We need a toy dump truck for the low-priced end of the range: a six-wheeled push-along with a cab at the front and a bed that tips backwards by hand. Children from three up will drive it over the floor and through the sandpit, fill it, pour it out, and now and then leave it out in the damp. Parents should pick it up and think it's solid, cold and built to last. I want cab and bed in two strong colours, and windows you can look through into a proper little cab. Plan on 200,000 a year. Cost matters a great deal.

It has to go in our 140 x 60 x 75 mm box and weigh no more than 190 g. The bed should hold 60 cm³ of dry sand, stay down by itself while driving, lift with one finger (2 N at most, full) and empty without shaking. The tail mustn't touch the floor, and I'd like 6 mm of clearance under the body for sand. Children will keep pushing when the bed is right up, so it should take 15 N at its top front edge there. A hand leaning in the bed, or tugging its sides, is 50 N and shouldn't bend anything. Wheels and cab must stay on under a 90 N pull. It has to pass EN 71-1, including the 850 mm drop and the sharp-edge checks. It doesn't have to fit anything else we sell.

We're a general toy maker: moulding, die casting, presswork, wire forming, welding, painting, printing and hand assembly. Toolmakers, platers and suppliers of springs, turned parts, fasteners and rubber are all close by.

## Design

**What the child does to it**

Four loads matter: 50 N in or on the bed, 15 N at the top of a raised bed, 90 N on a wheel or the cab, and a drop from 850 mm. Positions below run back from the front axle (x) and up from the floor (z).

"Cold and solid" means metal for the parts a hand closes round. The choice is casting or sheet. The bed has about 11,000 mm² of skin and the cab about 5,000. In zinc at a castable 1.2 mm, each mm² weighs 7.9 mg. Steel at 0.91 mm weighs 7.1 mg and at 0.61 mm 4.8 mg. Casting those two would add about 24 g to a truck that comes to 181 g in sheet, which breaks the 190 g limit. So the bed, cab and chassis are pressed from DC01 steel: 0.91, 0.61 and 0.91 mm. It may yield from 140 MPa. At 200,000 a year, dies are justified.

**A base that is only as deep as it must be**

The chassis is an inverted channel 34 mm wide with its deck at z = 22.5. Its sides go down to z = 7 only where they carry axles, at x = 0 and all along from 46.5 to 71.5. Behind the cab they are 4.5 mm deep. A 50 N hand on the canopy's front edge, at x = 3.5, levers the bed over the rail's front end at x = 22, so the moment there is 50 × 43 / 46.5 × 22 = 1,017 N mm. On a section modulus of about 10 mm³ that is 102 MPa. The front end folds down and round into the bumper.

A progressive die pierces, notches and folds it from strip. That asks for one bend radius, 1 mm inside, and reliefs where folds end.

**Where the hinge can go**

The bed floor has to pass over 21.5 mm tyres, so its underside is at z = 26. Dry sand rests at about 33 degrees. The bed's tail rises 20 degrees to hold the load in, so a 45 degree tip would leave the tail at only 25 degrees. I tip to 55, which puts the tail at 35.

That fixes the hinge closely. At x = 70, z = 16.2, the floor clears the rear tyres by 0.9 mm at full tip; 2 mm further forward they would touch. The hinge ears have a 3.5 mm radius and pass the rear axle with 0.9 mm to spare. The curled tail ends about 5 mm above the floor.

Ears could be cut from the bed floor and bent down, but they would be over 13 mm long and leave holes that size for sand to run through. A separate rail, a channel of 0.91 mm steel spot-welded under the floor, keeps the floor whole. Its cheeks rest on the deck, and its ears drop through two slots to a 3 mm pin.

The slot ends are also the stop. 15 N at the canopy, 82 mm from the pin, is 1.23 N m. The stop acts 5.9 mm from the pin, so it sees 209 N, or 126 MPa on two sheet edges 0.91 mm square.

The bed and rail weigh about 0.9 N, centred some 25 mm ahead of the pin, so they stay down without a catch. With 0.95 N of sand centred about 23 mm ahead, and a finger 66 mm ahead, lifting takes about 0.7 N.

**One blank for the bed**

A floor with two separate sides would need a welded seam along each edge. I fold canopy, front wall, floor, tail and sides from one blank instead. The sides' top edges turn in by 2.6 mm and the tail curls under, so the hand meets rounded folds there. The edges still exposed, such as the canopy's hem, are deburred and painted. Three shallow panels are pressed in each side. Each side's front edge wraps 13 mm round the front wall and takes two spot welds. Straight folds need relief slits about 0.8 mm wide at the corners, which widen to 1.8 mm beside the tail.

The strip is as thick as the chassis'. The sides stand free at the rear top corner, where I estimate that 0.76 mm steel would take a set from about 45 N. At 0.91 mm that becomes 45 × (0.91 / 0.76)², about 64 N, for 13 g more. The front wall is left whole. Two openings 13 mm wide would leave only 22 mm of steel beside them, and 50 N down on the canopy's front edge would put about 250 MPa in it, which can bend it. On the full width, 750 N mm is about 114 MPa.

**Closing the cab without screws**

All four cab faces lean and the nose is bowed, so a folded cab would have open corners. I draw it as one shell, with no wall that narrows downwards, and pierce the windows afterwards. The back wall stands on the deck and the skirts on two outriggers. Four tabs bend under the steel. Four screws would mean 800,000 a year, and bosses to take them.

If only two tabs carry the 90 N, each has 45 N acting 0.7 mm from its wall. A tab 4 mm wide then sees 128 MPa.

Inside is one polystyrene moulding with dashboard, bench and grille, pegged to the deck. A single clear polycarbonate bubble glazes all the windows and sits on it. The roof presses on a small pip on the bubble and traps both, so neither needs glue or a fastener.

**Wheels that show no axle end**

Wheels turning freely on a fixed axle would need a retainer outside each wheel. I fix each pair to its axle and let the 2.5 mm wire turn in 2.9 mm holes. The hubs are then blind, and their inner ends limit end float to 0.8 mm. The cost is that a pair scrubs a little in turns.

Each polypropylene hub is pressed 6.5 mm on to the knurled wire, and two small beads lock in rolled grooves. The polyethylene tyre sits on the hub's stem between an 11.4 mm head and a 0.15 mm barb. Moulding the two apart gives a black tyre on a cream hub without paint. Axles and hinge pin are cold-heading steel C10C, zinc plated, which a fastener supplier can make to our drawing. There are no catalogue parts.

**Putting it together**

1. Spot-weld the bed's flaps and the rail. Paint the red and yellow pieces separately.
2. Press the hubs into the tyres.
3. Peg the interior to the deck, add the window, lower the cab and bend its tabs.
4. Set the bed on, push the pin through and roll its hollow tail over.
5. Thread the axles and press the wheels on.

**Check against the brief**

- Box: met, 123 x 51 x 63.5 mm.
- Mass: to be weighed. It comes to about 181 g before paint, and strip at the thick end of its tolerance could use up the 9 g that are left, so it must be ordered to a restricted one.
- Sand, 60 cm³: not shown. Standing still there is room for nearly 70 with the load sloping up from the tail, but dry sand can escape at the open corners and tail slits, which must be narrowed. Level with the tail's lip it holds only about 15, so jolts on the move will shake some out. Either the tail must be higher, or the buyer must say if 60 at rest is enough.
- Stays down, one finger: met, about 0.7 N full.
- Empties without shaking: to be tested. 35 degrees at the tail is a small margin.
- Tail off the floor: met, 5 mm. Body clearance: met, 7 mm.
- 15 N at full tip: met by calculation, at 126 MPa. I rate the bed at 20 N there, but that is 168 MPa and needs strip with a higher guaranteed yield. A much harder push dents the stop.
- 50 N in the bed: met by calculation for the chassis, at 102 MPa, and for the front wall under a hand on the canopy, at 114 MPa. The bed's own floor is to be tested, and behind the hinge a hand tips the bed. 50 N on the sides: met by estimate. The weakest place is the rear top corner, which takes a set from about 64 N.
- 90 N on the cab: met by calculation for the tabs in a pull straight up; the outriggers they hook under would see 45 × 7.6 / 1.24 = 276 MPa and must be ribbed. They, and a pull at one corner, are to be tested. On the wheels: to be tested, with aged hubs, since plastic relaxes.
- EN 71-1 and the drop: to be tested. A slanting landing may bend the shallow chassis behind the cab by an estimated 4 to 6 degrees, so its sides must be deeper there.
- Damp: to be tested. The cab's tabs are bent after painting, and in plain strip rust would start there. So the cab is drawn from zinc-coated strip, DC01+ZE, which costs a little more. Its draw die must be tried out on that strip, as zinc changes how the sheet slides.
- Two strong colours, see-through cab: met, red and yellow.
- Cost: not costed; to be worked out before release.

Other points stay open. At full tip the bed is just past balance and needs a nudge to come down. The grille stands ahead of the bumper and takes the first knock; if it breaks in the drop, the bumper must come forward. Some windows may have slight play, because the pip presses by only 0.05 mm, and a loose tyre may turn on its hub; pip and bore must be corrected on the first mouldings.

design.py (build123d, millimetres) builds the pieces and their assembly, and ends with product, the parts list, where each made piece names the folder of its shop programs. Its other words: bodies: what moves as one, the first standing still; joins: how the copies of a body hold; joints: a tree, each at 0 in the pose drawn; holds_by: the pair that keeps a setting, or hand, or load; stops: copies that meet at the end of a range; rolls: how it runs on the floor; order: each copy with the way it comes from, and how far; show: about six seconds of the product at work; set: formed after fitting; along: threaded on before the wire is fixed; carries: the load of its use; yearly: how many are made in a year; spec: the ratings, loads, sizes and flows of such a product.

FILE: design.py
from math import acos, atan2, cos, degrees, pi, radians, tan

from build123d import *


SKIN, BED_T, PLATE, WALL = 0.61, 0.91, 0.91, 1.2  # strip of the cab, of the bed, of chassis and rail; plastic wall
BEND_R = 1  # inside radius of the folds
PLAY, HEADROOM = 0.25, 0.35  # round and above the trapped mouldings
SLIP = 0.1  # play of pegs, lips and tabs in their seats
VESTIGE = 0.5  # the most that a trimmed gate stands proud

# Wheels
AXLES_X = (0, 46.5, 71.5)
TYRE_R, TYRE_W, TRACK = 10.75, 7, 25.5  # TRACK: from the middle to the hubs' faces
SHOULDER_RIBS, RIB_R, TREAD_LINES, TREAD_PITCH, TREAD_Z = 60, 9.3, 4, 1.1, -3.7  # TREAD_Z: the crown, from the outer face
RIM_R, STEP_R, DISH_R, CAP_R, POCKETS = 5.7, 4.5, 3.9, 1.9, 5
RIM_T, SEAT_R, THRUST_R, SOCKET_DEPTH = 3.3, 2.9, 2.3, 6.5  # the hub's head holds the tyre on its stem
BARB = 0.15  # round the stem, behind the tyre: it keeps the tyre from sliding inward
MOUTH_BEAD, BEAD_Z, ROOM_Z = 0.3, -0.8, -1.8  # behind a bead the tyre's pocket widens, clear of the hub's gate
GUSSETS, GUSSET_T = 6, 0.9  # in the tyre's hollow back
AXLE_D, AXLE_HOLE, END_FLOAT = 2.5, 2.9, 0.8  # the painted holes pass the knurls
GRIP = 0.1  # of the hub on the plain wire and of the tyre on the hub; the knurl's crests, 2.7 across, aren't drawn
GROOVES, GROOVE_W, GROOVE_D, BEAD = (1.2, 2.8), 0.8, 2.1, 0.06  # from the axle's tip; the socket's beads lock in them

# Chassis
DECK_Z, FRAME_HALF, FRAME_FRONT, FRAME_END = 22.5, 17, -24.5, 78
SIDE_Z, KEEL_Z, KEEL_X, KEEL_RUN = 18, 7, 33.5, 10
BUMPER_Z, BUMPER_H, BUMPER_HALF, BUMPER_WRAP, BUMPER_R = 14, 5, 23.3, 3.5, 1
HANGER_HALF = 4.5  # the front axle's ears

# Cab
SKIRT_Z, NOSE_Z, SILL_Z, ROOF_Z = 17.5, 25, 40.5, 57.5
NOSE_X, NOSE_LEAN, SCREEN_LEAN, BOW = -24.5, 19.5, 21, 1.3  # NOSE_X and BACK_X: at the sill
BACK_X, BACK_LEAN, BACK_TOP_LEAN = 14.8, 4.5, 12
CAB_ROWS = [(13, 25.3), (NOSE_Z, 25), (27.5, 24.3), (35.5, 24), (36.7, 23.5), (SILL_Z, 23.2), (ROOF_Z, 21.9)]  # height, half width
CORNER_R, ROOF_R = 3, 2.2
CHIN_X, ARCH_Z, ARCH_R = (-27.5, -18.5), 8.8, 14
PILLAR_X, ROOF_EDGE_HALF = (-14.3, -9.3), 19  # PILLAR_X: at the sill and at the roof
SIDE_WINDOW = [(-8.2, 41.6), (7, 41.6), (3.6, 54), (-6.8, 54)]
RECESS_Y, RECESS_X, RECESS_RUN = 22.2, (-8.7, 5.8), (-2, 5, -2)  # RECESS_RUN: front, back and lower ramp, per mm of depth
REAR_WINDOW_HALF, REAR_WINDOW_Z = 15.5, (42, 53)
GRILLE_HALF, GRILLE_Z, GRILLE_X, GRILLE_LEAN = 18, 32, -30, 14
BARS, BAR_PITCH, LAMP_Y, LAMP_W = 9, 2.4, 14, 5
SKIRT_TAB_X, BACK_TAB_Y, BACK_TAB_W, TAB_LEG, TAB_R = (-17, -13), 8, 5, 2.4, 0.4
OUTRIGGER_Z = SKIRT_Z - PLATE  # underside of the chassis' outriggers: the skirt stands on them and its tabs hook under them
LEDGE_Z, LIP_H, SEAT_Z, FOOTWELL_X, SEAT_BACK_X = 38.5, 1.2, 32, (-13, -4), 6.5
PEG_X, PEG_Y, PEG_D, PEG_L = -8.5, 9, 2.4, 1.5  # under the interior, in holes of the deck
PIP_X, PIP_D, PRELOAD = 1.5, 2, 0.05  # the cab's roof presses on this pip, and so holds window and interior down

# Bed, folded from one blank. The die folds only along straight lines, so the rims and the canopy's skirt are relieved at their corners
BED_Z, BED_HALF, BED_FRONT, FOOT_X, RUN_OUT_X = 26, 25.5, 17.3, 19.5, 78.5  # a side's front edge, and where its fold begins and has run out
RIM = [(91.5, 32.5), (88, 47.3), (85.2, 50), (49, 53), (31, 62.8), (15.4, 62.8)]  # a side's turned-in edge, from the tail to the nose
RIM_W, SLIT, RELIEF, SIDE_NOSE_Z = 2.6, 0.8, 0.4, 57  # SLIT, RELIEF: width of a relief, and how far it passes the fold
HEAD_HALF, KINK_Z, HEAD_LEAN = 23.85, 50.5, 20  # the front wall
CANOPY_X, CANOPY_Z, HEM_Z, EAVE_X, EAVE_FLARE = 3.5, 63.5, 59.05, (5.5, 12.6), 1.5  # EAVE: the skirt at each end of the canopy
TAIL_X, TAIL_L, TAIL_RISE, CURL = 77, 14, 20, 270
PANEL_X, PANEL_L, PANEL_PITCH, PANEL_DEPTH, PANEL_RAMP, PANEL_R = 32.5, 13.4, 22.2, 0.9, 1.3, 0.5  # the panels' floors; PANEL_X: the first one's middle
PANELS_Z = [(32.3, 45.4), (32.3, 44), (34.3, 42.7)]
FLAP_Z, FLAP_W, FLAP_GAP = (31, 48), 13, 0.05  # each side's front edge is folded round the front wall
SPOTS_Z, SPOT_Y, SPOT_D = (35, 44), 17, 4  # and spot welded to it

# Hinge
HINGE_X, HINGE_Z, TIP = 70, 16.2, 55
RAIL_HALF, RAIL_FRONT, EAR_X, EYE_R, SLOT_END, SIDE_PLAY = 13.2, 22, 48, 3.5, 74.4, 0.35
STUDS_X, STUD_D, STUD_H = (28, 61), 3, 0.5  # half-sheared in the rail; they set it in the floor's holes for welding
PIN_D, PIN_HOLE, PIN_HEAD_D, PIN_HEAD_H = 3, 3.3, 4.6, 0.7  # PIN_HOLE: in the ears
TENON_D, TENON_BORE, CLINCH_D, CLINCH_H, RIVET_PLAY = 2.3, 1.5, 3.7, 0.45, 0.15  # the pin's hollow tail, beyond its shoulder

HUB_L = TRACK - FRAME_HALF - END_FLOAT / 2
AXLE_L = 2 * (TRACK - HUB_L + SOCKET_DEPTH)
FOLD = PLATE + BEND_R  # outside radius of the chassis' and rail's folds


def slope(angle):
    return tan(radians(angle))


def nose_x(z):
    return NOSE_X + (z - SILL_Z) * slope(NOSE_LEAN if z < SILL_Z else SCREEN_LEAN)


def back_x(z):
    return BACK_X - (max(z, NOSE_Z) - SILL_Z) * slope(BACK_LEAN if z < SILL_Z else BACK_TOP_LEAN)


def head_x(z):
    """Middle of the sheet in the bed's front wall."""
    return BED_FRONT + FLAP_GAP + 1.5 * BED_T - max(z - KINK_Z, 0) * slope(HEAD_LEAN)


def box_corners(u0, u1, v0, v1, r=0):
    return [(u0, v0, r), (u1, v0, r), (u1, v1, r), (u0, v1, r)]


def outline(corners):
    """A face through corners (u, v) or (u, v, radius)."""
    with BuildSketch(mode=Mode.PRIVATE) as sketch:
        Polygon(*[c[:2] for c in corners], align=None)
        for u, v, r in (c for c in corners if c[2:] and c[2]):
            fillet(sketch.vertices().sort_by_distance((u, v, 0))[0], r)
    return sketch.face()


def prism(corners, axis, start, end):
    """An outline in (y, z), (x, z) or (x, y), drawn out along X, Y or Z."""
    plane = {"X": Plane.YZ.offset(start), "Y": Plane.XZ.offset(-start), "Z": Plane.XY.offset(start)}[axis]
    return Solid.extrude(plane * outline(corners), Vector(*[(end - start) * (a == axis) for a in "XYZ"]))


def folded(points, thickness, plane, length, radius=BEND_R):
    """Strip bent along a middle line in a plane, and drawn out along the plane's normal."""
    with BuildPart(mode=Mode.PRIVATE) as strip:
        with BuildSketch(plane):
            with BuildLine():
                FilletPolyline(*points, radius=radius + thickness / 2)
            trace(line_width=thickness)
        extrude(amount=length, dir=plane.z_dir)
    return strip.part


# ---------------------------------------------------------------- cab, window, interior

def hull(rows, inset, corner_r, top_r=0):
    """The cab's bowed, leaning body through rows of (height, half width), with nose and back set in."""
    with BuildPart(mode=Mode.PRIVATE) as body:
        for z, half in rows:
            front, back = nose_x(z) + inset / cos(radians(SCREEN_LEAN)), back_x(z) - inset
            with BuildSketch(Plane.XY.offset(z)) as plan:
                with BuildLine():
                    ThreePointArc((front + BOW, half), (front, 0), (front + BOW, -half))
                    Polyline((front + BOW, -half), (back, -half), (back, half), (front + BOW, half))
                make_face()
                fillet(plan.vertices(), corner_r)
        loft(ruled=True)
        if top_r:
            fillet(body.faces().sort_by(Axis.Z)[-1].edges(), top_r)
    return body.part


def recesses(inset):
    """The two side windows' recesses. Their ramps run along the draw, and fade out toward the roof."""
    floor = Plane((0, inset - RECESS_Y, SILL_Z), (1, 0, 0), (0, -1, slope(1)))
    with BuildPart(mode=Mode.PRIVATE) as recess:
        for depth in (0, 1.5):
            front, back, foot = (edge + run * depth for edge, run in zip((*RECESS_X, 0.5), RECESS_RUN))
            with BuildSketch(floor.offset(depth)):
                add(outline(box_corners(front, back, foot, 22, 1 + depth)))
        loft()
        mirror(about=Plane.XZ)
    return recess.part


def cab_half(z):
    """Half the cab's width at a height."""
    (z0, y0), (z1, y1) = next(pair for pair in zip(CAB_ROWS, CAB_ROWS[1:]) if z <= pair[1][0])
    return y0 + (y1 - y0) * (z - z0) / (z1 - z0)


def cab_form(inset):
    """The drawn cab's outside (0) or inside (SKIN), before it is trimmed."""
    rows = [(min(z, ROOF_Z - inset), half - inset) for z, half in CAB_ROWS]
    return hull(rows, inset, CORNER_R - inset, ROOF_R - inset) - recesses(inset)


SKIRT_Y = cab_half(SKIRT_Z)
TAB_FLAT = PLATE - TAB_R + (TAB_R + SKIN / 2) * pi / 2 + TAB_LEG  # through the chassis, round the bend, and on
BROW = [(PILLAR_X[1], -ROOF_EDGE_HALF), (PILLAR_X[1] - 2 * BOW, 0, 0.95 * ROOF_EDGE_HALF ** 2 / (2 * BOW)), (PILLAR_X[1], ROOF_EDGE_HALF)]  # the roof's bowed front edge
GRILLE_NOTCH = box_corners(-GRILLE_HALF - PLAY, GRILLE_HALF + PLAY, DECK_Z, GRILLE_Z + PLAY, 0.5)
CAB_WINDOWS = [*[([(x, z, 0.5) for x, z in SIDE_WINDOW], "Y", *span) for span in ((-30, -15), (15, 30))],
               (box_corners(-REAR_WINDOW_HALF, REAR_WINDOW_HALF, *REAR_WINDOW_Z, 1), "X", 8, 20)]


def cab_trims(tabs):
    """What is trimmed from the drawn cab: (outline, axis, from, to). tabs: with the tabs still straight."""
    reach = (ARCH_R ** 2 - (SKIRT_Z - ARCH_Z) ** 2) ** 0.5
    peak = ARCH_Z + ARCH_R ** 2 / (SKIRT_Z - ARCH_Z)  # where the arch's end tangents meet
    (a, b), tip = SKIRT_TAB_X, SKIRT_Z - TAB_FLAT
    skirt_tab = [(a, SKIRT_Z), (a, tip), (b, tip), (b, SKIRT_Z)] if tabs else []
    skirt = [(-40, 5), (-40, NOSE_Z), (CHIN_X[0], NOSE_Z), (CHIN_X[1], SKIRT_Z), *skirt_tab,
             (-reach, SKIRT_Z), (0, peak, ARCH_R - 0.01), (reach, SKIRT_Z), (25, SKIRT_Z), (25, 5)]
    a, b, tip = BACK_TAB_Y - BACK_TAB_W / 2, BACK_TAB_Y + BACK_TAB_W / 2, DECK_Z - TAB_FLAT
    saddle = [(FRAME_HALF + 0.5, 5), (FRAME_HALF + 0.5, DECK_Z, 0.5)] + ([(b, DECK_Z), (b, tip), (a, tip), (a, DECK_Z)] if tabs else [])
    saddle += [(-c[0], *c[1:]) for c in saddle[::-1]]
    pillar = [(-30, SILL_Z), (PILLAR_X[0], SILL_Z, 1.2), (PILLAR_X[1], ROOF_Z - 0.5), (PILLAR_X[1], ROOF_Z + 1), (-30, ROOF_Z + 1)]
    half = ROOF_EDGE_HALF
    return [(skirt, "Y", -30, 30), (saddle, "X", 10, 25), (GRILLE_NOTCH, "X", -35, -20),
            (pillar, "Y", -30, -half), (pillar, "Y", half, 30), ([(-30, -half), *BROW, (-30, half)], "Z", SILL_Z, ROOF_Z + 1)]


def make_cab(fitted=True):
    """One drawn shell. Its back wall sits on the deck and its skirts on the outriggers, its tabs hold it down, and it shuts window and interior in."""
    with BuildPart() as cab:
        add(cab_form(0))
        add(cab_form(SKIN), mode=Mode.SUBTRACT)
        add([prism(*cut) for cut in cab_trims(tabs=not fitted) + CAB_WINDOWS], mode=Mode.SUBTRACT)
        if fitted:  # four tabs, bent under the outriggers and the deck
            leg = TAB_LEG + TAB_R + SKIN / 2
            for side in (-1, 1):
                y, z = SKIRT_Y - SKIN / 2, OUTRIGGER_Z - SKIN / 2
                add(folded([(side * y, SKIRT_Z + 0.01), (side * y, z), (side * (y - leg), z)], SKIN, Plane.YZ.offset(SKIRT_TAB_X[0]), SKIRT_TAB_X[1] - SKIRT_TAB_X[0], TAB_R))
                x, z = back_x(DECK_Z) - SKIN / 2, DECK_Z - PLATE - SKIN / 2
                add(folded([(x, DECK_Z), (x, z), (x - leg, z)], SKIN, Plane.XZ.offset(side * BACK_TAB_Y - BACK_TAB_W / 2), BACK_TAB_W, TAB_R))
    return cab.part


WINDOW_TOP = ROOF_Z - SKIN - HEADROOM


def glazing(heights, inset, top_r=0):
    """A body that follows the cab's inside through these heights, set in from the window's outer face."""
    under = SKIN + PLAY + inset
    body = hull([(z, cab_half(z) - under) for z in heights], under, CORNER_R - inset, top_r) - recesses(under)
    flat = Plane((back_x(LEDGE_Z) - SKIN - SLIP - VESTIGE - inset, 0, LEDGE_Z), z_dir=(1, 0, slope(1)))  # below the rear pane: room for the gate
    return body.split(flat, Keep.BOTTOM)


def make_window():
    """One clear bubble: windscreen, side and rear panes."""
    with BuildPart() as window:
        add(glazing((LEDGE_Z, SILL_Z, WINDOW_TOP), 0, ROOF_R - 0.3))
        with BuildSketch(Plane.XY.offset(WINDOW_TOP)):  # the rib in front of the roof's edge
            x, half = PILLAR_X[1] - 1.8, ROOF_EDGE_HALF - 0.5
            with BuildLine(mode=Mode.PRIVATE) as rib:
                ThreePointArc((x, -half), (x - BOW, 0), (x, half))
            SlotArc(rib.edge(), WALL)
        extrude(amount=SKIN, taper=15)
        with BuildSketch(Plane.XY.offset(WINDOW_TOP)), Locations((PIP_X, 0)):
            Circle(PIP_D / 2)
        extrude(amount=HEADROOM + PRELOAD, taper=30)
        add(glazing((LEDGE_Z, SILL_Z, WINDOW_TOP - WALL), WALL, ROOF_R - 0.3 - WALL), mode=Mode.SUBTRACT)
    return window.part


PEGS = [(PEG_X, -PEG_Y), (PEG_X, PEG_Y)]


def grille_x(z):
    return GRILLE_X + (z - DECK_Z) * slope(GRILLE_LEAN)


def interior_form(inset):
    """Outside (0) or hollow (WALL) of the dashboard, bench and grille, which stand on the deck."""
    half, top = cab_half(LEDGE_Z) - SKIN - PLAY, LEDGE_Z - inset
    rows = [(z, half - inset + (LEDGE_Z - z) * slope(1)) for z in (DECK_Z, top)]
    (dash, knee), floor = FOOTWELL_X, DECK_Z + WALL
    well = [(dash - 1, LEDGE_Z + 2), (dash, floor, 0.6), (knee, floor, 0.6), (knee + 0.7, SEAT_Z, 2), (SEAT_BACK_X, SEAT_Z, 1), (SEAT_BACK_X + 2, LEDGE_Z + 2)]
    with BuildPart(mode=Mode.PRIVATE) as body:
        add(hull(rows, SKIN + PLAY + inset, CORNER_R - inset))
        add(glazing((top, top + LIP_H), WALL + SLIP + inset))  # dashboard and shelf rise into the window and locate it
        for z in (DECK_Z, GRILLE_Z - inset):  # the grille's block
            with BuildSketch(Plane.XY.offset(z)), Locations((grille_x(z) + inset, 0)):
                Rectangle(8, 2 * (GRILLE_HALF - inset - (z - DECK_Z) * slope(1)), align=(Align.MIN, Align.CENTER))
        loft()
        with BuildSketch(Plane.XZ):  # footwell and bench
            add(outline(well))
            offset(amount=inset)
        cut = extrude(amount=half + 1, both=True, mode=Mode.PRIVATE)
        if not inset:  # between the two door panels
            doors = [(half - WALL - 0.2, floor - 1), (half - WALL, LEDGE_Z + 2)]
            cut &= prism(doors + [(-y, z) for y, z in doors[::-1]], "X", -30, 30)
        add(cut, mode=Mode.SUBTRACT)
    return body.part


def make_interior():
    with BuildPart() as interior:
        add(interior_form(0))
        add(interior_form(WALL), mode=Mode.SUBTRACT)
        top = GRILLE_Z - 0.5
        bar = [(grille_x(z) + out, z) for z, out in ((DECK_Z, -0.5), (DECK_Z, 0.3), (top, 0.3), (top, -0.5))]
        with GridLocations(0, BAR_PITCH, 1, BARS):
            add(prism(bar, "Y", -WALL / 2, WALL / 2))
        lamp = [(grille_x(z) + out, z) for z, out in ((DECK_Z + 3, 0), (top - 1, 0.3), (top - 1, -0.4))]
        with GridLocations(0, 2 * LAMP_Y, 1, 2):  # headlamps
            add(prism(lamp, "Y", -LAMP_W / 2, LAMP_W / 2))
        with BuildSketch(Plane.XY.offset(DECK_Z)), Locations(*PEGS):
            Circle(PEG_D / 2)
        extrude(amount=-PEG_L, taper=1)
    return interior.part


# ---------------------------------------------------------------- chassis

SIDE_X = (FRAME_FRONT + BUMPER_WRAP + 1.5, FRAME_END - FOLD)  # length of the side folds; the outriggers begin behind the bumper's wings
OUTRIGGER_END = SKIRT_TAB_X[1] + 2.5
NOTCH_X, NOTCH_Y = (SKIRT_TAB_X[0] - SLIP, SKIRT_TAB_X[1] + SLIP), SKIRT_Y - SKIN - TAB_R  # in each outrigger, for the skirt's tab
WEB_TOP = DECK_Z - FOLD - 0.4  # where a side's flat begins
END_HALF = FRAME_HALF - FOLD - 1  # half width of the front and rear folds
# The lower edge of a side, from the outrigger to the rear end: x, z, corner radius
FRAME_EDGE = [(OUTRIGGER_END, SIDE_Z + 1.2, 0.5), (OUTRIGGER_END + 1.5, SIDE_Z + 1.2, 0.5), (-HANGER_HALF, KEEL_Z, 2), (HANGER_HALF, KEEL_Z, 2), (KEEL_RUN, SIDE_Z, 2),
              (KEEL_X, SIDE_Z, 1), (KEEL_X + KEEL_RUN, KEEL_Z, 2), (FRAME_END - 2.5, KEEL_Z, 2), (FRAME_END - 1, SIDE_Z, 0.4), (FRAME_END, SIDE_Z, 0.4),
              (FRAME_END, WEB_TOP, 0.4), (SIDE_X[1], WEB_TOP, 0)]
FRAME_HOLES = [*[(x, TYRE_R, AXLE_HOLE, s) for x in AXLES_X for s in (-1, 1)],  # x, z, diameter, side
               (HINGE_X, HINGE_Z, PIN_D + RIVET_PLAY, -1), (HINGE_X, HINGE_Z, TENON_D + RIVET_PLAY, 1)]
DECK_SLOTS = [slot for s in (-1, 1) for slot in (  # for the cab's tabs and the rail's ears
    box_corners(back_x(DECK_Z) - SKIN - TAB_R, back_x(DECK_Z) + SLIP, s * (BACK_TAB_Y - BACK_TAB_W / 2 - 0.5), s * (BACK_TAB_Y + BACK_TAB_W / 2 + 0.5), 0.4),
    box_corners(EAR_X - 1.5, SLOT_END, s * (RAIL_HALF - PLATE - SIDE_PLAY - 0.2), s * (RAIL_HALF + SIDE_PLAY), 0.4))]


def make_chassis():
    """An inverted channel whose sides carry the axles and whose front end is the bumper."""
    mid, top, side = PLATE / 2, DECK_Z - PLATE / 2, FRAME_HALF - PLATE / 2
    with BuildPart() as chassis:
        add(folded([(0, top), (side, top), (side, WEB_TOP)], PLATE, Plane.YZ.offset(SIDE_X[0]), SIDE_X[1] - SIDE_X[0]))
        root = OUTRIGGER_Z + FOLD + 0.1
        web = [(SIDE_X[0], WEB_TOP), (SIDE_X[0], root), (OUTRIGGER_END, root), *FRAME_EDGE]
        add(prism(web, "Y", FRAME_HALF - PLATE, FRAME_HALF))
        add(folded([(side, root), (side, OUTRIGGER_Z + mid), (SKIRT_Y, OUTRIGGER_Z + mid)], PLATE, Plane.YZ.offset(SIDE_X[0]), OUTRIGGER_END - SIDE_X[0]))
        add(prism(box_corners(*NOTCH_X, NOTCH_Y, 30, 0.3), "Z", OUTRIGGER_Z, SKIRT_Z), mode=Mode.SUBTRACT)
        front, end = FRAME_FRONT + mid, FRAME_END - mid
        add(folded([(front, BUMPER_Z + 1), (front, top), (end, top), (end, SIDE_Z)], PLATE, Plane.XZ, -END_HALF))
        with BuildPart() as bumper:
            add(folded([(front, 0), (front, BUMPER_HALF - mid), (FRAME_FRONT + BUMPER_WRAP, BUMPER_HALF - mid)], PLATE, Plane.XY.offset(BUMPER_Z), BUMPER_H))
            fillet(bumper.faces().sort_by(Axis.X)[-1].edges().filter_by(Axis.Y), BUMPER_R)
        mirror(about=Plane.XZ)
        for x, z, d, s in FRAME_HOLES:
            with Locations(Location((x, s * side, z), (90, 0, 0))):
                Hole(d / 2, PLATE)
        with Locations(Plane.XY.offset(top)), Locations(*PEGS):
            Hole((PEG_D + SLIP) / 2, PLATE)
        for slot in DECK_SLOTS:
            add(prism(slot, "Z", DECK_Z - PLATE, DECK_Z), mode=Mode.SUBTRACT)
    return chassis.part


# ---------------------------------------------------------------- bed and hinge

EDGE_R = BED_T + BEND_R  # outside radius of the bed's folds
FLOOR_MID, CANOPY_MID = BED_Z + BED_T / 2, CANOPY_Z - BED_T / 2
FLOOR_HALF = BED_HALF - EDGE_R  # where the sides' folds begin
TAIL_HALF, HEAD_FOOT, SHOULDER_Z = FLOOR_HALF - SLIT, BED_Z + EDGE_R + RELIEF, CANOPY_Z - EDGE_R - 0.1
RELIEF_X = (head_x(BED_Z) - BED_T / 2 + EDGE_R + RELIEF, TAIL_X - 2.5)  # where the slits beside the front fold and the tail end
HEAD_EDGE = [(TAIL_HALF, HEAD_FOOT), (HEAD_HALF, HEAD_FOOT), (HEAD_HALF, SHOULDER_Z - 1), (FLOOR_HALF - RELIEF, SHOULDER_Z)]  # y, z

EAVE = [(EAVE_X[1], SHOULDER_Z), (EAVE_X[1] + EAVE_FLARE, HEM_Z + 1, 1), (EAVE_X[1] + 1, HEM_Z, 0.6),
        (EAVE_X[0] - 1, HEM_Z, 0.6), (EAVE_X[0] - EAVE_FLARE, HEM_Z + 1, 1), (EAVE_X[0], SHOULDER_Z)]

SIDE_FRONT = [(RIM[-1][0], SIDE_NOSE_Z), (BED_FRONT, FLAP_Z[1] + SLIT, 0.5), (FOOT_X, FLAP_Z[1] + SLIT)]  # ends in the relief above the flap
PANELS = [(PANEL_X + k * PANEL_PITCH, (foot + top) / 2, top - foot) for k, (foot, top) in enumerate(PANELS_Z)]  # middle, height


def rim_corners():
    """For each corner of the rim: where its folds begin, the way out along its mitre, half its turn, and the gap that is left there."""
    ways = [degrees(atan2(b[1] - a[1], b[0] - a[0])) % 360 for a, b in zip(RIM, RIM[1:])]
    for corner, before, after in zip(RIM, ways[:1] + ways, ways + ways[-1:]):
        half = (after - before) / 2
        out = Vector(1, 0).rotate(Axis.Z, before + half - 90)
        yield Vector(corner) - out * EDGE_R / cos(radians(half)), out, half, SLIT + (0.3 if half < 0 else -0.2)


def side_form(inset):
    """Outside (0) or inside (BED_T) of the left side, with its rim and sunk panels."""
    face, (x, z) = Plane.XZ.offset(BED_HALF - inset), RIM[0]
    below = (2 * x - RIM[1][0], 2 * z - RIM[1][1])
    with BuildPart(mode=Mode.PRIVATE) as form:
        with BuildSketch(face):
            add(outline([(*corner, 2.5) for corner in ((10, below[1]), below, *RIM[1:-1], (10, RIM[-1][1]))]))
            offset(amount=-inset)
        extrude(amount=inset - RIM_W)
        fillet(form.faces().sort_by(Axis.Y)[0].edges(), EDGE_R - inset)
        for x, z, height in PANELS:
            for depth, ramp in ((PANEL_DEPTH, 0), (0, PANEL_RAMP)):
                with BuildSketch(face.offset(-depth)), Locations((x, z)):
                    RectangleRounded(PANEL_L + 2 * ramp, height + 2 * ramp, PANEL_R + ramp)
            loft(mode=Mode.SUBTRACT)
    return form.part


def bed_side():
    """The left side, with its fold from the floor and its flap."""
    (foot, out, *_), *corners, _ = rim_corners()
    with BuildPart(mode=Mode.PRIVATE) as side:
        add(side_form(0))
        add(side_form(BED_T), mode=Mode.SUBTRACT)
        with BuildSketch(Plane.XZ):
            lower = [(FOOT_X, BED_Z + EDGE_R), (RUN_OUT_X, BED_Z + EDGE_R), *[(p.X, p.Y) for p in (foot, foot + out * 10)]]
            add(outline([(0, 70), (RIM[-1][0], 70), *SIDE_FRONT, *lower, (100, 0), (0, 0)]))
            for root, out, _, gap in corners:
                with Locations(Location(root + out * (2 - RELIEF), degrees(atan2(out.Y, out.X)))):
                    RectangleRounded(4, gap, 0.25)
        extrude(amount=30, mode=Mode.SUBTRACT)
        for k in range(7):  # the fold runs out beside the tail
            with BuildSketch(Plane(Location((0, -FLOOR_HALF, BED_Z + EDGE_R), (90 - 15 * k, 0, 0)))):
                add(outline(box_corners(FOOT_X, RELIEF_X[1] + (RUN_OUT_X - RELIEF_X[1]) * k / 6, -EDGE_R, -BEND_R)))
        loft()
        x, y = BED_FRONT + BED_T / 2, BED_T / 2 - BED_HALF
        add(folded([(FOOT_X, y), (x, y), (x, FLAP_W - BED_HALF)], BED_T, Plane.XY.offset(FLAP_Z[0]), FLAP_Z[1] - FLAP_Z[0]))
    return side.part


def make_bed():
    """Canopy, front wall, floor and tail are one strip. The tail ends in a curl, which turns its cut edge in under it."""
    front, rise = CANOPY_X + BED_T / 2, Vector(1, 0).rotate(Axis.Z, TAIL_RISE)
    spine = [(front, HEM_Z), (front, CANOPY_MID), *[(head_x(z), z) for z in (CANOPY_MID, KINK_Z, FLOOR_MID)], (TAIL_X, FLOOR_MID), Vector(TAIL_X, FLOOR_MID) + rise * TAIL_L]
    with BuildPart() as bed:
        with BuildSketch(Plane.XZ):
            with BuildLine():
                FilletPolyline(*spine, radius=BEND_R + BED_T / 2)
                JernArc(spine[-1], rise, BEND_R + BED_T / 2, -CURL)
            trace(line_width=BED_T)
        extrude(amount=HEAD_HALF)
        plan = [(0, TAIL_HALF), (RELIEF_X[0], TAIL_HALF), (RELIEF_X[0], FLOOR_HALF), (RELIEF_X[1], FLOOR_HALF), (RELIEF_X[1], TAIL_HALF), (100, TAIL_HALF), (100, 30), (0, 30)]
        shoulder = [*HEAD_EDGE[2:], (FLOOR_HALF - RELIEF, 70), (30, 70)]
        add([prism([(x, -y) for x, y in plan], "Z", BED_Z, HEAD_FOOT), prism(box_corners(TAIL_X, 100, -30, -TAIL_HALF), "Z", BED_Z, KINK_Z),
             prism([(-y, z) for y, z in shoulder], "X", 0, 30)], mode=Mode.SUBTRACT)
        y = BED_T / 2 - BED_HALF
        add(folded([(RELIEF - FLOOR_HALF, CANOPY_MID), (y, CANOPY_MID), (y, SHOULDER_Z)], BED_T, Plane.YZ.offset(EAVE_X[0]), EAVE_X[1] - EAVE_X[0]))
        add(prism(EAVE, "Y", -BED_HALF, BED_T - BED_HALF))
        add(bed_side())
        with BuildSketch(Plane.YZ.offset(BED_FRONT + BED_T)), Locations(*[(-SPOT_Y, z) for z in SPOTS_Z]):  # the welds' nuggets
            Circle(SPOT_D / 2)
        extrude(amount=FLAP_GAP)
        mirror(about=Plane.XZ)
        with Locations(*[(x, 0, FLOOR_MID) for x in STUDS_X]):
            Hole((STUD_D + SLIP) / 2, BED_T)
    return bed.part


def ear_corners():
    """A cheek of the rail, below its fold. At full tip the ear's straight back lies flat on the end of the deck's slot."""
    reach, top = SLOT_END - HINGE_X, BED_Z - FOLD - 0.2
    heel = Vector(reach, DECK_Z - PLATE - 1 - HINGE_Z).rotate(Axis.Z, TIP)
    neck = Vector(EAR_X - HINGE_X, DECK_Z - HINGE_Z)
    upper = degrees(atan2(heel.Y, heel.X) - acos(EYE_R / heel.length))  # the normals of the edges that run into the eye
    lower = degrees(atan2(neck.Y, neck.X) + acos(EYE_R / neck.length)) - 360
    step = (upper - lower) / 2
    eye = [Vector(EYE_R / cos(radians(step / 2)), 0).rotate(Axis.Z, lower + step * k) for k in (0.5, 1.5)]
    end = HINGE_X + heel.X - (top - HINGE_Z - heel.Y) * slope(TIP)
    return [(RAIL_FRONT, top), (RAIL_FRONT, DECK_Z, 0.6), (EAR_X, DECK_Z, 1), *[(HINGE_X + p.X, HINGE_Z + p.Y, EYE_R - 0.01) for p in eye],
            (HINGE_X + heel.X, HINGE_Z + heel.Y, 1), (end, top)]


def make_rail():
    """A channel under the bed that rests on the deck and ends in the two hinge ears."""
    cheek, y, z = ear_corners(), RAIL_HALF - PLATE / 2, BED_Z - PLATE / 2
    end, top = cheek[-1]
    with BuildPart() as rail:
        add(prism(cheek, "Y", RAIL_HALF - PLATE, RAIL_HALF))
        mirror(about=Plane.XZ)
        add(folded([(-y, top), (-y, z), (y, z), (y, top)], PLATE, Plane.YZ.offset(RAIL_FRONT), end - RAIL_FRONT))
        with BuildSketch(Plane.XZ), Locations((HINGE_X, HINGE_Z)):
            Circle(PIN_HOLE / 2)
        extrude(amount=RAIL_HALF, both=True, mode=Mode.SUBTRACT)
        for z, mode in ((BED_Z, Mode.ADD), (BED_Z - PLATE, Mode.SUBTRACT)):
            with BuildSketch(Plane.XY.offset(z)), Locations(*[(x, 0) for x in STUDS_X]):
                Circle(STUD_D / 2)
            extrude(amount=STUD_H, mode=mode)
    return rail.part


def pin_profile(clinched=True):
    """Radius and height round half the pin. Its shoulder backs the chassis' far side while the hollow tail is rolled over."""
    r, tenon, bore, end = PIN_D / 2, TENON_D / 2, TENON_BORE / 2, -FRAME_HALF
    if clinched:
        tail = [(bore, end - CLINCH_H, 0.3), (CLINCH_D / 2, end - CLINCH_H, 0.3), (CLINCH_D / 2, end), (tenon, end)]
    else:
        end -= CLINCH_H * (CLINCH_D ** 2 - TENON_BORE ** 2) / (TENON_D ** 2 - TENON_BORE ** 2)
        tail = [(bore, end), (tenon, end)]
    return [(0, 0.4 - FRAME_HALF), (bore, 0.2 - FRAME_HALF), *tail, (tenon, PLATE - FRAME_HALF), (r, PLATE - FRAME_HALF), (r, FRAME_HALF),
            (PIN_HEAD_D / 2, FRAME_HALF), (PIN_HEAD_D / 2, FRAME_HALF + PIN_HEAD_H, 0.3), (0, FRAME_HALF + PIN_HEAD_H)]


def make_pin(clinched=True):
    with BuildPart() as pin:
        with BuildSketch(Plane.XZ):
            add(outline(pin_profile(clinched)))
        revolve(axis=Axis.Z)
    return pin.part


# ---------------------------------------------------------------- wheels (z = 0 is the hub's face)

AXLE_POINT = 0.3


def make_axle():
    with BuildPart() as axle:  # both ends are knurled
        Cylinder(AXLE_D / 2, AXLE_L)
        chamfer(axle.edges().filter_by(GeomType.CIRCLE), AXLE_POINT)
        with BuildSketch(Plane.XZ), Locations(*[(AXLE_D / 2, s * (AXLE_L / 2 - start - GROOVE_W / 2)) for start in GROOVES for s in (-1, 1)]):
            Rectangle(AXLE_D - GROOVE_D, GROOVE_W)
        revolve(axis=Axis.Z, mode=Mode.SUBTRACT)
    return axle.part


def make_hub():
    """A head that shows, on a barbed stem that carries the tyre and grips the axle."""
    socket, floor = (AXLE_D - GRIP) / 2, SOCKET_DEPTH - HUB_L
    face = [(0, -0.3), (CAP_R, -0.4, 0.6), (DISH_R, -1.4), (DISH_R + 0.05, -0.8), (STEP_R - 0.1, -0.7), (STEP_R, 0, 0.2), (RIM_R - 0.05, 0, 0.3), (RIM_R, -RIM_T)]
    beads = [(socket - rise, floor - start - GROOVE_W * part) for start in GROOVES[::-1] for rise, part in ((0, 1), (BEAD, 0.5), (BEAD, 0.1), (0, 0))]
    barb = [(SEAT_R + rise, -TYRE_W - SLIP - rise) for rise in (0, BARB)]
    back = [(SEAT_R, -RIM_T, 0.3), *barb, (THRUST_R, -HUB_L), (socket + 0.2, -HUB_L), (socket, 0.3 - HUB_L), *beads, (socket, floor), (0, floor)]
    with BuildPart() as hub:
        with BuildSketch(Plane.XZ):
            add(outline(face + back))
        revolve(axis=Axis.Z)
        with BuildSketch(Plane.XY.offset(-1.9)):
            with PolarLocations(DISH_R - 0.1, POCKETS, 90):
                Circle(1.15)
            Circle(DISH_R - 0.05, mode=Mode.INTERSECT)
        extrude(amount=2, mode=Mode.SUBTRACT)
    return hub.part


def make_tyre():
    """Hard plastic. It is pressed on the hub's stem, and its web lies behind the hub's head."""
    back, bore, pocket = -TYRE_W, SEAT_R - GRIP / 2, RIM_R + VESTIGE
    mouth = pocket - MOUTH_BEAD
    hollow = [(TYRE_R - 1.5, back - 1), (TYRE_R - 1.6, -1.5, 0.8), (mouth + 1.5, -1.5, 0.8), (mouth + 1.4, -RIM_T - 1.4, 0.8), (bore + 1.5, -RIM_T - 1.4, 0.5), (bore + 1.4, back - 1)]
    with BuildPart(mode=Mode.PRIVATE) as core:
        with BuildSketch(Plane.XZ):
            add(outline(hollow))
        revolve(axis=Axis.Z)
        with PolarLocations(0, GUSSETS, 180 / GUSSETS):
            add(prism([(-GUSSET_T / 2, back + 0.5), (GUSSET_T / 2, back + 0.5), (GUSSET_T / 2 + 0.1, 0), (-GUSSET_T / 2 - 0.1, 0)], "X", 0, TYRE_R), mode=Mode.SUBTRACT)
    with BuildPart() as tyre:
        with BuildSketch(Plane.XZ):
            with BuildLine():
                wall = ThreePointArc((mouth, -0.4), (7.6, 0), (TYRE_R - 0.6, -0.8))
                shoulder = TangentArc(wall @ 1, (TYRE_R - 0.05, -1.6), tangent=wall % 1)
                Polyline(shoulder @ 1, (TYRE_R, TREAD_Z), (TYRE_R - 0.05, back + 1), (TYRE_R - 0.5, back), (bore, back), (bore, -RIM_T - 0.4),
                         (bore + 0.4, -RIM_T), (pocket, -RIM_T), (pocket, ROOM_Z), (mouth, BEAD_Z), wall @ 0)
            make_face()
            with Locations((TYRE_R + 0.1, TREAD_Z)), GridLocations(0, TREAD_PITCH, 1, TREAD_LINES):
                Circle(0.28, mode=Mode.SUBTRACT)
        revolve(axis=Axis.Z)
        add(core.part, mode=Mode.SUBTRACT)
        notch = prism([(RIB_R, 0), (RIB_R, -0.55), (TYRE_R - 0.6, -1.05), (TYRE_R - 0.25, -1.5), (TYRE_R + 0.5, -1.5), (TYRE_R + 0.5, 0)], "Y", -0.2, 0.2)
        with PolarLocations(0, SHOULDER_RIBS):
            add(notch, mode=Mode.SUBTRACT)
    return tyre.part


if __name__ == "__main__":
    axle, hub, tyre = make_axle(), make_hub(), make_tyre()
    wheels = [Pos(x, side * TRACK, TYRE_R) * Rot(-90 * side, 0, 0) for x in AXLES_X for side in (-1, 1)]
    assembly = Compound(children=[
        Location() * make_chassis(),  # Chassis-1
        Location() * make_cab(),  # Cab-1
        Location() * make_window(),  # Window-1
        Location() * make_interior(),  # Interior-1
        Location() * make_bed(),  # Bed-1
        Location() * make_rail(),  # Bed rail-1
        Location((HINGE_X, 0, HINGE_Z), (90, 0, 0)) * make_pin(),  # Hinge pin-1
        *[Location((x, 0, TYRE_R), (90, 0, 0)) * axle for x in AXLES_X],  # Axle
        *[place * hub for place in wheels],  # Hub
        *[place * tyre for place in wheels],  # Tyre
    ])

RED, YELLOW, CREAM = "#96283a paint", "#e8bc0a paint", "#e6d6a0 plastic"
AXLES = ("front", "middle", "rear")
product = {
    "name": "Pressed-steel toy dump truck",
    "yearly": 200000,
    "pieces": {
        "Chassis": {"folder": "chassis", "material": "steel DC01", "finish": RED},
        "Cab": {"folder": "cab", "material": "steel DC01+ZE", "finish": RED, "set": True},
        "Window": {"folder": "window", "material": "PC", "finish": "clear"},
        "Interior": {"folder": "interior", "material": "HIPS", "finish": CREAM},
        "Bed": {"folder": "bed", "material": "steel DC01", "finish": YELLOW},
        "Bed rail": {"folder": "bed_rail", "material": "steel DC01", "finish": YELLOW},
        "Hinge pin": {"folder": "hinge_pin", "material": "cold-heading steel C10C", "finish": "zinc steel", "set": True},
        "Axle": {"folder": "axle", "material": "cold-heading steel C10C", "finish": "zinc steel"},
        "Hub": {"folder": "hub", "material": "PP", "finish": CREAM},
        "Tyre": {"folder": "tyre", "material": "HDPE", "finish": "#22262a plastic"},
    },
    "bodies": {
        "frame": ["Chassis-1", "Cab-1", "Window-1", "Interior-1", "Hinge pin-1"],
        "bed": ["Bed-1", "Bed rail-1"],
        **{f"{name} wheels": [f"Axle-{i}", *[f"{piece}-{k}" for piece in ("Hub", "Tyre") for k in (2 * i - 1, 2 * i)]] for i, name in enumerate(AXLES, 1)},
    },
    "joins": [
        ["Cab-1", "Chassis-1", "stake"],  # four tabs are bent over, nothing is upset
        ["Hinge pin-1", "Chassis-1", "stake"],  # its hollow tail is rolled over
        ["Bed rail-1", "Bed-1", "weld"],  # three pairs of spot welds beside the rail's folds
        *[[f"Hub-{k}", f"Axle-{(k + 1) // 2}", "press"] for k in range(1, 7)],  # on the knurls, until the beads drop into the grooves
        *[[f"Tyre-{k}", f"Hub-{k}", "press"] for k in range(1, 7)],  # over the barb and on the stem, up to the head
    ],
    "joints": [
        {"name": "tip", "type": "hinge", "on": "frame", "moves": "bed", "at": [HINGE_X, 0, HINGE_Z], "axis": [0, 1, 0], "range": [0, TIP], "holds_by": "hand"},
        *[{"name": f"{name} axle", "type": "hinge", "on": "frame", "moves": f"{name} wheels", "at": [x, 0, TYRE_R], "axis": [0, 1, 0]} for name, x in zip(AXLES, AXLES_X)],
    ],
    "stops": [{"joint": "tip", "at": at, "between": ["Bed rail-1", "Chassis-1"]} for at in (0, TIP)],
    "rolls": {"along": [-1, 0, 0], "wheels": [[f"{name} axle", f"Tyre-{2 * i - 1}"] for i, name in enumerate(AXLES, 1)]},
    "order": [
        {"group": "tipper", "steps": [{"put": ["Bed-1"]}, {"put": ["Bed rail-1"], "from": [0, 0, -1], "travel": 15}]},
        *[{"group": f"wheel {k}", "steps": [{"put": [f"Tyre-{k}"]}, {"put": [f"Hub-{k}"], "from": [0, (-1) ** k, 0], "travel": 12}]} for k in range(1, 7)],
        {"put": ["Chassis-1"]},
        *[{"put": [copy], "from": [0, 0, 1], "travel": 50} for copy in ("Interior-1", "Window-1", "Cab-1")],
        {"put": ["@tipper"], "from": [0, 0, 1], "travel": 50},
        {"put": ["Hinge pin-1"], "from": [0, -1, 0], "travel": 45},
        {"put": ["Axle-1", "Axle-2", "Axle-3"], "from": [0, -1, 0], "travel": 55},
        *[{"put": [f"@wheel {k}"], "from": [0, (-1) ** k, 0], "travel": 15} for k in range(1, 7)],
    ],
    "show": [{"move": {"roll": 70}, "seconds": 1.5}, {"move": {"tip": TIP}, "seconds": 1.5}, {"move": {"tip": 0}, "seconds": 1.5}, {"move": {"roll": 0}, "seconds": 1.5}],
    "carries": [{"on": ["Bed-1"], "newtons": 50}],
    "spec": {"size": [123, 51, 63], "grams": 181,
             "loads": [*[{"on": copy, "newtons": 90, "way": [0, -1, 0]} for copy in ("Hub-1", "Tyre-1")], {"on": "Cab-1", "newtons": 90, "way": [0, 0, 1]},  # a child's pull
                       {"joint": "tip", "newtons": 20}]},
}
